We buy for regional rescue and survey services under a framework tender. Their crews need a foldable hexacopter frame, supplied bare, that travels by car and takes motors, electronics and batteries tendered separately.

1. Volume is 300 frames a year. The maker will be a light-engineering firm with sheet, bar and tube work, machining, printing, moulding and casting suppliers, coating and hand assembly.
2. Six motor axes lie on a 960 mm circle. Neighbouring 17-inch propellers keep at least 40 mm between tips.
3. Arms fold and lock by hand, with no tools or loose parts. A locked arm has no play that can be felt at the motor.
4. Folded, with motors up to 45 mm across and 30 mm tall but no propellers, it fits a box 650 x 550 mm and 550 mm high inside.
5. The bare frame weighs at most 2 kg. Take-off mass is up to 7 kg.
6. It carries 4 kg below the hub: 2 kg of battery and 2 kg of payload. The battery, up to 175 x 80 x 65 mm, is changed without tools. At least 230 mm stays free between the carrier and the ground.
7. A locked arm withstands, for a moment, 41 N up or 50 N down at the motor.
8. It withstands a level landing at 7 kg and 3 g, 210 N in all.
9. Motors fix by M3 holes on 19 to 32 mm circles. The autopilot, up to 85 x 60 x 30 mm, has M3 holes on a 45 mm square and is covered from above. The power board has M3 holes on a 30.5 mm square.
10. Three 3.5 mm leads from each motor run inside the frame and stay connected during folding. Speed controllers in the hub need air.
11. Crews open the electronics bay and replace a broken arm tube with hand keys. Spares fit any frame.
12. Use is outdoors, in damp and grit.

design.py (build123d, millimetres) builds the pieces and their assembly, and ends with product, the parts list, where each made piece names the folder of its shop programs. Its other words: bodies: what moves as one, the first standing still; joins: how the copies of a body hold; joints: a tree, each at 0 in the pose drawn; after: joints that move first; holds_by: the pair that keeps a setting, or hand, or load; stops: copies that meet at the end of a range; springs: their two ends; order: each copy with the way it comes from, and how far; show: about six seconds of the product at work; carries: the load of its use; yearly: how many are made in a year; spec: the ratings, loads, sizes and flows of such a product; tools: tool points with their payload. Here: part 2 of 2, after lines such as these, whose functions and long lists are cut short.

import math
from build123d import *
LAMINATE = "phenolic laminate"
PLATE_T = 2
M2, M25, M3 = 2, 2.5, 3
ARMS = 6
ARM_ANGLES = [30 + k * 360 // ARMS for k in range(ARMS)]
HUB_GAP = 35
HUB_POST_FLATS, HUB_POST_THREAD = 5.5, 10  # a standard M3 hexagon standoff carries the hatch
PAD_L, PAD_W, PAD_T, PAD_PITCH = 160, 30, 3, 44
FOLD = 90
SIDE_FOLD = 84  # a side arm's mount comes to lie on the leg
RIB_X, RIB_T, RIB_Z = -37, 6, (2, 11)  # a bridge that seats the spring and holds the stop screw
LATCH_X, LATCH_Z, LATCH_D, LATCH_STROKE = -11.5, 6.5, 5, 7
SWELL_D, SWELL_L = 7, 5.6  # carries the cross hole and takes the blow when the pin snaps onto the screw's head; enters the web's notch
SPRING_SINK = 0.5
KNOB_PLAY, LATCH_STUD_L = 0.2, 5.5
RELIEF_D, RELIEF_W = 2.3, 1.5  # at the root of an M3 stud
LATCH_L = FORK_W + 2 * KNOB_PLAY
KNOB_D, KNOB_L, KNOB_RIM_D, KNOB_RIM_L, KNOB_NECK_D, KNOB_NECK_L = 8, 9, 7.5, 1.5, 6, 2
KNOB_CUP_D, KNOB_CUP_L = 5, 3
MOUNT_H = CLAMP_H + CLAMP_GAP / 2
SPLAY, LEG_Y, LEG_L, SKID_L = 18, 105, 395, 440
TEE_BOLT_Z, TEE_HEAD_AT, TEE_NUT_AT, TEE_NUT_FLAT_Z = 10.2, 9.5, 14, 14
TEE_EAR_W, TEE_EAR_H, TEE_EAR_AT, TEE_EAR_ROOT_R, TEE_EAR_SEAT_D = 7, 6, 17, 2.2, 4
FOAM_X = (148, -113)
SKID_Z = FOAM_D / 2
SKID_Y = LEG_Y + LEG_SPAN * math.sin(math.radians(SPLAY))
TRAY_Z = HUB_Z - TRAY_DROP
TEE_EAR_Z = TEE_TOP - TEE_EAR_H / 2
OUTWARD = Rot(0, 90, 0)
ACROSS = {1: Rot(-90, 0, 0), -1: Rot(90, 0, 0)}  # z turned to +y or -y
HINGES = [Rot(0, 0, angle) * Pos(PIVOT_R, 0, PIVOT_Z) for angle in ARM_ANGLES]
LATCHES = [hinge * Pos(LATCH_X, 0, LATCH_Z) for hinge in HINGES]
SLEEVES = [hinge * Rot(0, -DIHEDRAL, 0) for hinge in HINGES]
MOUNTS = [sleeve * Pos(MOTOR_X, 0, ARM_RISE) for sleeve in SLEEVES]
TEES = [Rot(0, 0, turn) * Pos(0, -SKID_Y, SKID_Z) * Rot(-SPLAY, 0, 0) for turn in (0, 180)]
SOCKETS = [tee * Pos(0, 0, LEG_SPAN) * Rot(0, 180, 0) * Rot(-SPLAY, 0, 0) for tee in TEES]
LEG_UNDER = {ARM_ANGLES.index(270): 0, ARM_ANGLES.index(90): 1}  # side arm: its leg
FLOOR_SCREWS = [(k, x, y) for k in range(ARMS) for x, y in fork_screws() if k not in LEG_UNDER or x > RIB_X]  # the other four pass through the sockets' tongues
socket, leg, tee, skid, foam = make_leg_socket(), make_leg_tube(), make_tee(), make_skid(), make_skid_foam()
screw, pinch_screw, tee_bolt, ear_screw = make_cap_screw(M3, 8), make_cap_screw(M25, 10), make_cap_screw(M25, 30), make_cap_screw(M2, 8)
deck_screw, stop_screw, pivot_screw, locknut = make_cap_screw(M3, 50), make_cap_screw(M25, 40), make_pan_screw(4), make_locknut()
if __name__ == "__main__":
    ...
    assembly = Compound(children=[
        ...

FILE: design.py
        *[place * tee for place in TEES],  # Tee
        *[place * Pos(0, -TEE_HEAD_AT, TEE_BOLT_Z) * ACROSS[-1] * tee_bolt for place in TEES],  # Tee bolt
        *[place * Pos(0, TEE_NUT_AT, TEE_BOLT_Z) * ACROSS[1] * locknut for place in TEES],  # Tee nut
        *[place * Pos(TEE_EAR_AT, -TEE_EAR_W / 2, TEE_EAR_Z) * ACROSS[-1] * ear_screw for place in TEES],  # Ear screw
        *[Pos(-SKID_L / 2, j * SKID_Y, SKID_Z) * OUTWARD * skid for j in (-1, 1)],  # Skid
        *[Pos(x, j * SKID_Y, SKID_Z) * OUTWARD * foam for j in (-1, 1) for x in FOAM_X],  # Skid foam
    ])


def point(place, x=0, y=0, z=0):
    return list((place * Pos(x, y, z)).position)


def way(place, x=0, y=0, z=0):
    return list((place * Pos(x, y, z)).position - place.position)


def copies(name, each, group, after=0):
    """The names of a piece's copies in one group (an arm, a leg) of several alike."""
    return [f"{name}-{after + group * each + n + 1}" for n in range(each)]


def put(names, come_from, travel):
    return {"put": names, "from": come_from, "travel": travel}


UP, DOWN = [0, 0, 1], [0, 0, -1]


def arm_steps(k):
    n, hinge, arm = k + 1, HINGES[k], SLEEVES[k]
    left, right, above, below = way(hinge, y=1), way(hinge, y=-1), way(arm, z=1), way(arm, z=-1)
    knobs, washers, plates = copies("Knob", 2, k), copies("Thrust washer", 2, k), copies("Motor plate", 2, k)
    locks = copies("Lock screw", 2, k)
    return [
        {"put": [f"Fork-{n}"]},
        put([f"Latch spring-{n}"], way(hinge, x=1), 50),
        put([f"Latch pin-{n}"], left, 45),
        put([f"Stop nut-{n}"], way(hinge, x=-1), 15),
        put([f"Stop screw-{n}"], way(hinge, x=1), 60),
        put(knobs[:1], left, 15),
        put(knobs[1:], right, 15),
        {"group": f"sleeve {n}", "steps": [{"put": [f"Sleeve-{n}"]}, put(washers[:1], left, 15), put(washers[1:], right, 15)]},
        put([f"@sleeve {n}"], way(arm, x=1), 30),
        put([f"Pivot pin-{n}"], right, 40),
        put([f"Pivot screw-{n}"], left, 15),
        put([f"Arm tube-{n}"], way(arm, x=1), 45),
        put(locks[:1], above, 15),
        put(copies("Pinch screw", 2, k), right, 25),
        put(copies("Lower clamp", 2, k), below, 25),
        put(plates[1:], below, 15),
        put(copies("Plate screw", 4, k), below, 15),
        put(copies("Upper clamp", 2, k), above, 25),
        put(plates[:1], above, 15),
        put(locks[1:], above, 15),
        put(copies("Clamp screw", 4, k), above, 30),
    ]


def floor_screws(k):
    """What holds a fork from below."""
    names = [f"Floor screw-{n + 1}" for n, screw in enumerate(FLOOR_SCREWS) if screw[0] == k]
    return names + copies("Tongue screw", 2, LEG_UNDER[k]) if k in LEG_UNDER else names


def leg_steps(k):
    n, place = k + 1, TEES[k]
    front, rear = copies("Skid foam", 2, k)
    return [
        put([f"Leg tube-{n}"], way(place, z=-1), 40),
        put(copies("Pinch screw", 2, k, 2 * ARMS), way(SOCKETS[k], x=1), 25),
        put([f"Tee-{n}"], way(place, z=-1), 30),
        put([f"Skid-{n}"], [1, 0, 0], 250),
        put([f"Tee bolt-{n}", f"Ear screw-{n}"], way(place, y=-1), 40),
        put([f"Tee nut-{n}"], way(place, y=1), 15),
        put([front], [1, 0, 0], 140),
        put([rear], [-1, 0, 0], 175),
    ]


def made(name, material, finish, **more):
    return {name: {"folder": name.lower().replace(" ", "_"), "material": material, "finish": finish, **more}}


def m3(start, end, male=False):
    return {"male": male, "d": M3, "pitch": 0.5, "from": [0, 0, start], "to": [0, 0, end]}


def move(joint, arms, value):
    return {f"{joint} {k + 1}": value(k) for k in arms}


CARBON, BLACK, RED = "#2e2f32 plastic", "#17171a anodised", "#c8202a anodised"
ALLOY, STRONG_ALLOY = "aluminium 6061-T6", "aluminium 7075-T6"
PIN_STEEL = "alloy steel 42CrMo4"  # as sold at 30 HRC, brass-plated: pivot and latch each bear over 1,000 N at the proof loads
FOLDS = [SIDE_FOLD if angle % 180 == 90 else FOLD for angle in ARM_ANGLES]
EVERY_ARM = range(ARMS)
THRUST = 41  # N at a rotor for a moment, twice its full thrust: the 12 N m that a locked hinge must hold
PUSH = 50  # N down on a mount for a moment, from a hand or a hard landing
TRAY_KG = 4  # 2 of battery and 2 of payload
LANDING = 210  # N on the two legs for a moment: 7 kg at 3 g

# The kit has no motors, boards or cables. The buyer's three motor leads run through each tube and the window in the sleeve's
# flange, under the pivot, through the hole in the fork's web and under its rib into the hub. So they pass below the latch, and
# lifting the arm draws their slack out. The battery lead rises through an oval in the lower plate.
product = {
    "name": "Folding carbon hexacopter frame, 960 mm",
    "yearly": 300,
    "pieces": {
        **made("Lower plate", LAMINATE, CARBON),
        **made("Upper plate", LAMINATE, CARBON),
        **made("Hatch", LAMINATE, CARBON),
        **made("Deck", LAMINATE, CARBON),
        **made("Tray", LAMINATE, CARBON),
        **made("Wall", LAMINATE, CARBON),
        **made("Motor plate", LAMINATE, CARBON),
        **made("Arm tube", LAMINATE, CARBON),
        **made("Leg tube", LAMINATE, CARBON),
        **made("Skid", LAMINATE, CARBON),
        **made("Fork", STRONG_ALLOY, BLACK),
        **made("Sleeve", STRONG_ALLOY, BLACK),
        **made("Pivot pin", PIN_STEEL, "brass"),
        **made("Latch pin", PIN_STEEL, "brass", threads=[m3(j * (LATCH_L / 2 + RELIEF_W), j * (LATCH_L / 2 + LATCH_STUD_L), True) for j in (1, -1)]),
        **made("Knob", ALLOY, RED, threads=[m3(0, KNOB_L - KNOB_CUP_L)]),
        **made("Latch spring", "stainless steel 304", "stainless steel"),
        **made("Upper clamp", ALLOY, BLACK),
        **made("Lower clamp", ALLOY, BLACK),
        **made("Deck post", ALLOY, BLACK),
        **made("Tray rod", ALLOY, BLACK),
        **made("Rod foot", ALLOY, BLACK),
        **made("Leg socket", ALLOY, BLACK),
        **made("Tee", ALLOY, BLACK),
        **made("Battery pad", "foam", "black foam"),
        **made("Skid foam", "foam", "black foam"),
        **{name: {"bought": "ISO4762 M3x8", "finish": "blackened steel"} for name in ("Fork screw", "Post screw", "Rod screw", "Socket screw")},
        "Hub post": {"bought": "hexagon standoff M3 x 35, female both ends", "material": ALLOY, "finish": BLACK, "grams": 2.1,
                     "threads": [m3(0, HUB_POST_THREAD), m3(HUB_GAP, HUB_GAP - HUB_POST_THREAD)]},
        "Deck screw": {"bought": "ISO4762 M3x50", "finish": "blackened steel"},
        "Floor screw": {"bought": "ISO7380 M3x8", "finish": "blackened steel"},
        "Tongue screw": {"bought": "ISO7380 M3x14", "finish": "blackened steel"},
        "Pinch screw": {"bought": "ISO4762 M2.5x10", "finish": "blackened steel"},
        "Lock screw": {"bought": "ISO4762 M2.5x5", "finish": "blackened steel"},
        "Tee bolt": {"bought": "ISO4762 M2.5x30", "finish": "blackened steel"},
        "Ear screw": {"bought": "ISO4762 M2x8", "finish": "blackened steel"},
        "Clamp screw": {"bought": "ISO7380 M3x25", "finish": "blackened steel"},
        "Plate screw": {"bought": "ISO7380 M3x8", "finish": "stainless steel"},
        "Pivot screw": {"bought": "ISO7045 M3x4", "finish": "stainless steel"},
        "Stop screw": {"bought": "ISO4762 M2.5x40", "finish": "stainless steel"},
        **{name: {"bought": "ISO10511 M2.5", "finish": "blackened steel"} for name in ("Stop nut", "Tee nut")},
        "Thrust washer": {"bought": "NYLON M5"},
        "Battery strap": {"bought": "hook-and-loop strap 20 x 400, hooks and loops back to back", "finish": "#17171a plastic", "grams": 5},
    },
    "bodies": {
        "frame": ["Lower plate-1"],
        **{f"arm {k + 1}": [name for piece, each in (("Sleeve", 1), ("Thrust washer", 2), ("Pinch screw", 2), ("Arm tube", 1), ("Upper clamp", 2), ("Lower clamp", 2),
                                                     ("Motor plate", 2), ("Clamp screw", 4), ("Plate screw", 4), ("Lock screw", 2)) for name in copies(piece, each, k)] for k in EVERY_ARM},
        **{f"bolt {k + 1}": [f"Latch pin-{k + 1}", *copies("Knob", 2, k)] for k in EVERY_ARM},
    },
    # Every thread but the locknuts' and the deck screws' takes medium threadlocker, which is not listed as a join
    "joins": [
        *[[f"Pivot pin-{k + 1}", f"Fork-{k + 1}", "press"] for k in EVERY_ARM],
        *[[name, f"Sleeve-{k + 1}", "press"] for k in EVERY_ARM for name in copies("Thrust washer", 2, k)],
        *[[f"Arm tube-{k + 1}", name, "clamp"] for k in EVERY_ARM for name in (f"Sleeve-{k + 1}", *copies("Upper clamp", 2, k), *copies("Lower clamp", 2, k))],
        *[[f"{tube}-{n}", f"{fitting}-{n}", "clamp"] for n in (1, 2) for tube, fitting in (("Leg tube", "Leg socket"), ("Leg tube", "Tee"), ("Skid", "Tee"))],
        *[[name, f"Skid-{k + 1}", "press"] for k in (0, 1) for name in copies("Skid foam", 2, k)],
        *[[f"{name}-{n}", "Tray-1", "glue"] for name in ("Battery pad", "Battery strap") for n in (1, 2)],
    ],
    "joints": [
        *[{"name": f"latch {k + 1}", "type": "slide", "on": "frame", "moves": f"bolt {k + 1}", "at": point(LATCHES[k]), "axis": way(HINGES[k], x=-1),
           "range": [0, LATCH_STROKE]} for k in EVERY_ARM],
        *[{"name": f"fold {k + 1}", "type": "hinge", "on": "frame", "moves": f"arm {k + 1}", "at": point(HINGES[k]), "axis": way(HINGES[k], y=1),
           "range": [0, FOLDS[k]], "after": {f"latch {k + 1}": LATCH_STROKE}, "holds_by": [f"Latch pin-{k + 1}", f"Sleeve-{k + 1}"]} for k in EVERY_ARM],
    ],
    "stops": [stop for k, n in enumerate(range(1, ARMS + 1)) for stop in (
        {"joint": f"latch {n}", "at": 0, "between": [f"Latch pin-{n}", f"Stop screw-{n}"]},
        {"joint": f"latch {n}", "at": LATCH_STROKE, "between": [f"Latch pin-{n}", f"Fork-{n}"]},
        {"joint": f"fold {n}", "at": 0, "between": [f"Sleeve-{n}", f"Fork-{n}"]},
        {"joint": f"fold {n}", "at": FOLDS[k],
         "between": [f"Sleeve-{n}", f"Fork-{n}"] if FOLDS[k] == FOLD else [f"Motor plate-{2 * n}", f"Leg tube-{LEG_UNDER[k] + 1}"]},
    )],
    "springs": [{"copy": f"Latch spring-{k + 1}", "from": ["frame", point(HINGES[k], RIB_X, 0, LATCH_Z)], "to": [f"bolt {k + 1}", point(LATCHES[k], SPRING_SINK - SWELL_D / 2)]}
                for k in EVERY_ARM],
    "order": [
        {"put": ["Lower plate-1"]},
        put(copies("Leg socket", 2, 0), DOWN, 20),
        put(copies("Socket screw", 8, 0), UP, 15),
        put(copies("Hub post", 4, 0), UP, 20),
        put(copies("Post screw", 4, 0), DOWN, 15),
        put(copies("Rod foot", 4, 0), DOWN, 15),
        put(copies("Tray rod", 4, 0), DOWN, 15),
        put(copies("Rod screw", 4, 0), UP, 15),
        *[step for k in EVERY_ARM for step in ({"group": f"arm {k + 1}", "steps": arm_steps(k)}, put([f"@arm {k + 1}"], UP, 50), put(floor_screws(k), DOWN, 20))],
        put(copies("Wall", ARMS, 0), UP, 45),
        put(["Upper plate-1"], UP, 20),
        put(copies("Fork screw", 4 * ARMS, 0), UP, 15),
        put(["Hatch-1"], UP, 15),
        put(copies("Deck post", 4, 0), UP, 15),
        put(["Deck-1"], UP, 15),
        put(copies("Deck screw", 4, 0), UP, 55),
        put(copies("Rod foot", 4, 1), DOWN, 15),
        {"group": "tray", "steps": [{"put": ["Tray-1"]}, put(copies("Battery pad", 2, 0), UP, 15), put(copies("Battery strap", 2, 0), DOWN, 75)]},
        put(["@tray"], DOWN, 20),
        put(copies("Rod screw", 4, 1), DOWN, 15),
        *leg_steps(0),
        *leg_steps(1),
    ],
    "show": [
        {"move": move("latch", EVERY_ARM, lambda k: LATCH_STROKE), "seconds": 0.5},
        {"move": move("fold", EVERY_ARM[::2], lambda k: FOLDS[k]), "seconds": 1.3},
        {"move": move("fold", EVERY_ARM[1::2], lambda k: FOLDS[k]), "seconds": 1.3},
        {"move": move("fold", EVERY_ARM, lambda k: 0), "seconds": 2.4},
        {"move": move("latch", EVERY_ARM, lambda k: 0), "seconds": 0.5},
    ],
    "tools": [{"on": "Tray-1", "at": [0, 0, TRAY_Z + PAD_T], "payload_kg": TRAY_KG}],
    "carries": [{"on": ["Tray-1"], "newtons": 10 * TRAY_KG}],
    "spec": {
        "grams": 1970,
        "size": [None, 1030, 490],
        "mates": [["Hatch-1", "holes 45"], ["Lower plate-1", "holes 30.5"]],
        "loads": [*[{"on": f"Motor plate-{2 * k + 1}", "newtons": newtons, "way": way(MOUNTS[k], z=up), "at": point(MOUNTS[k], z=MOUNT_H + PLATE_T)}
                    for k, newtons, up in ((0, THRUST, 1), (1, PUSH, -1))],
                  *[{"on": f"Skid-{n}", "newtons": LANDING / 2, "way": UP, "at": point(tee)} for n, tee in enumerate(TEES, 1)]],
    },
}
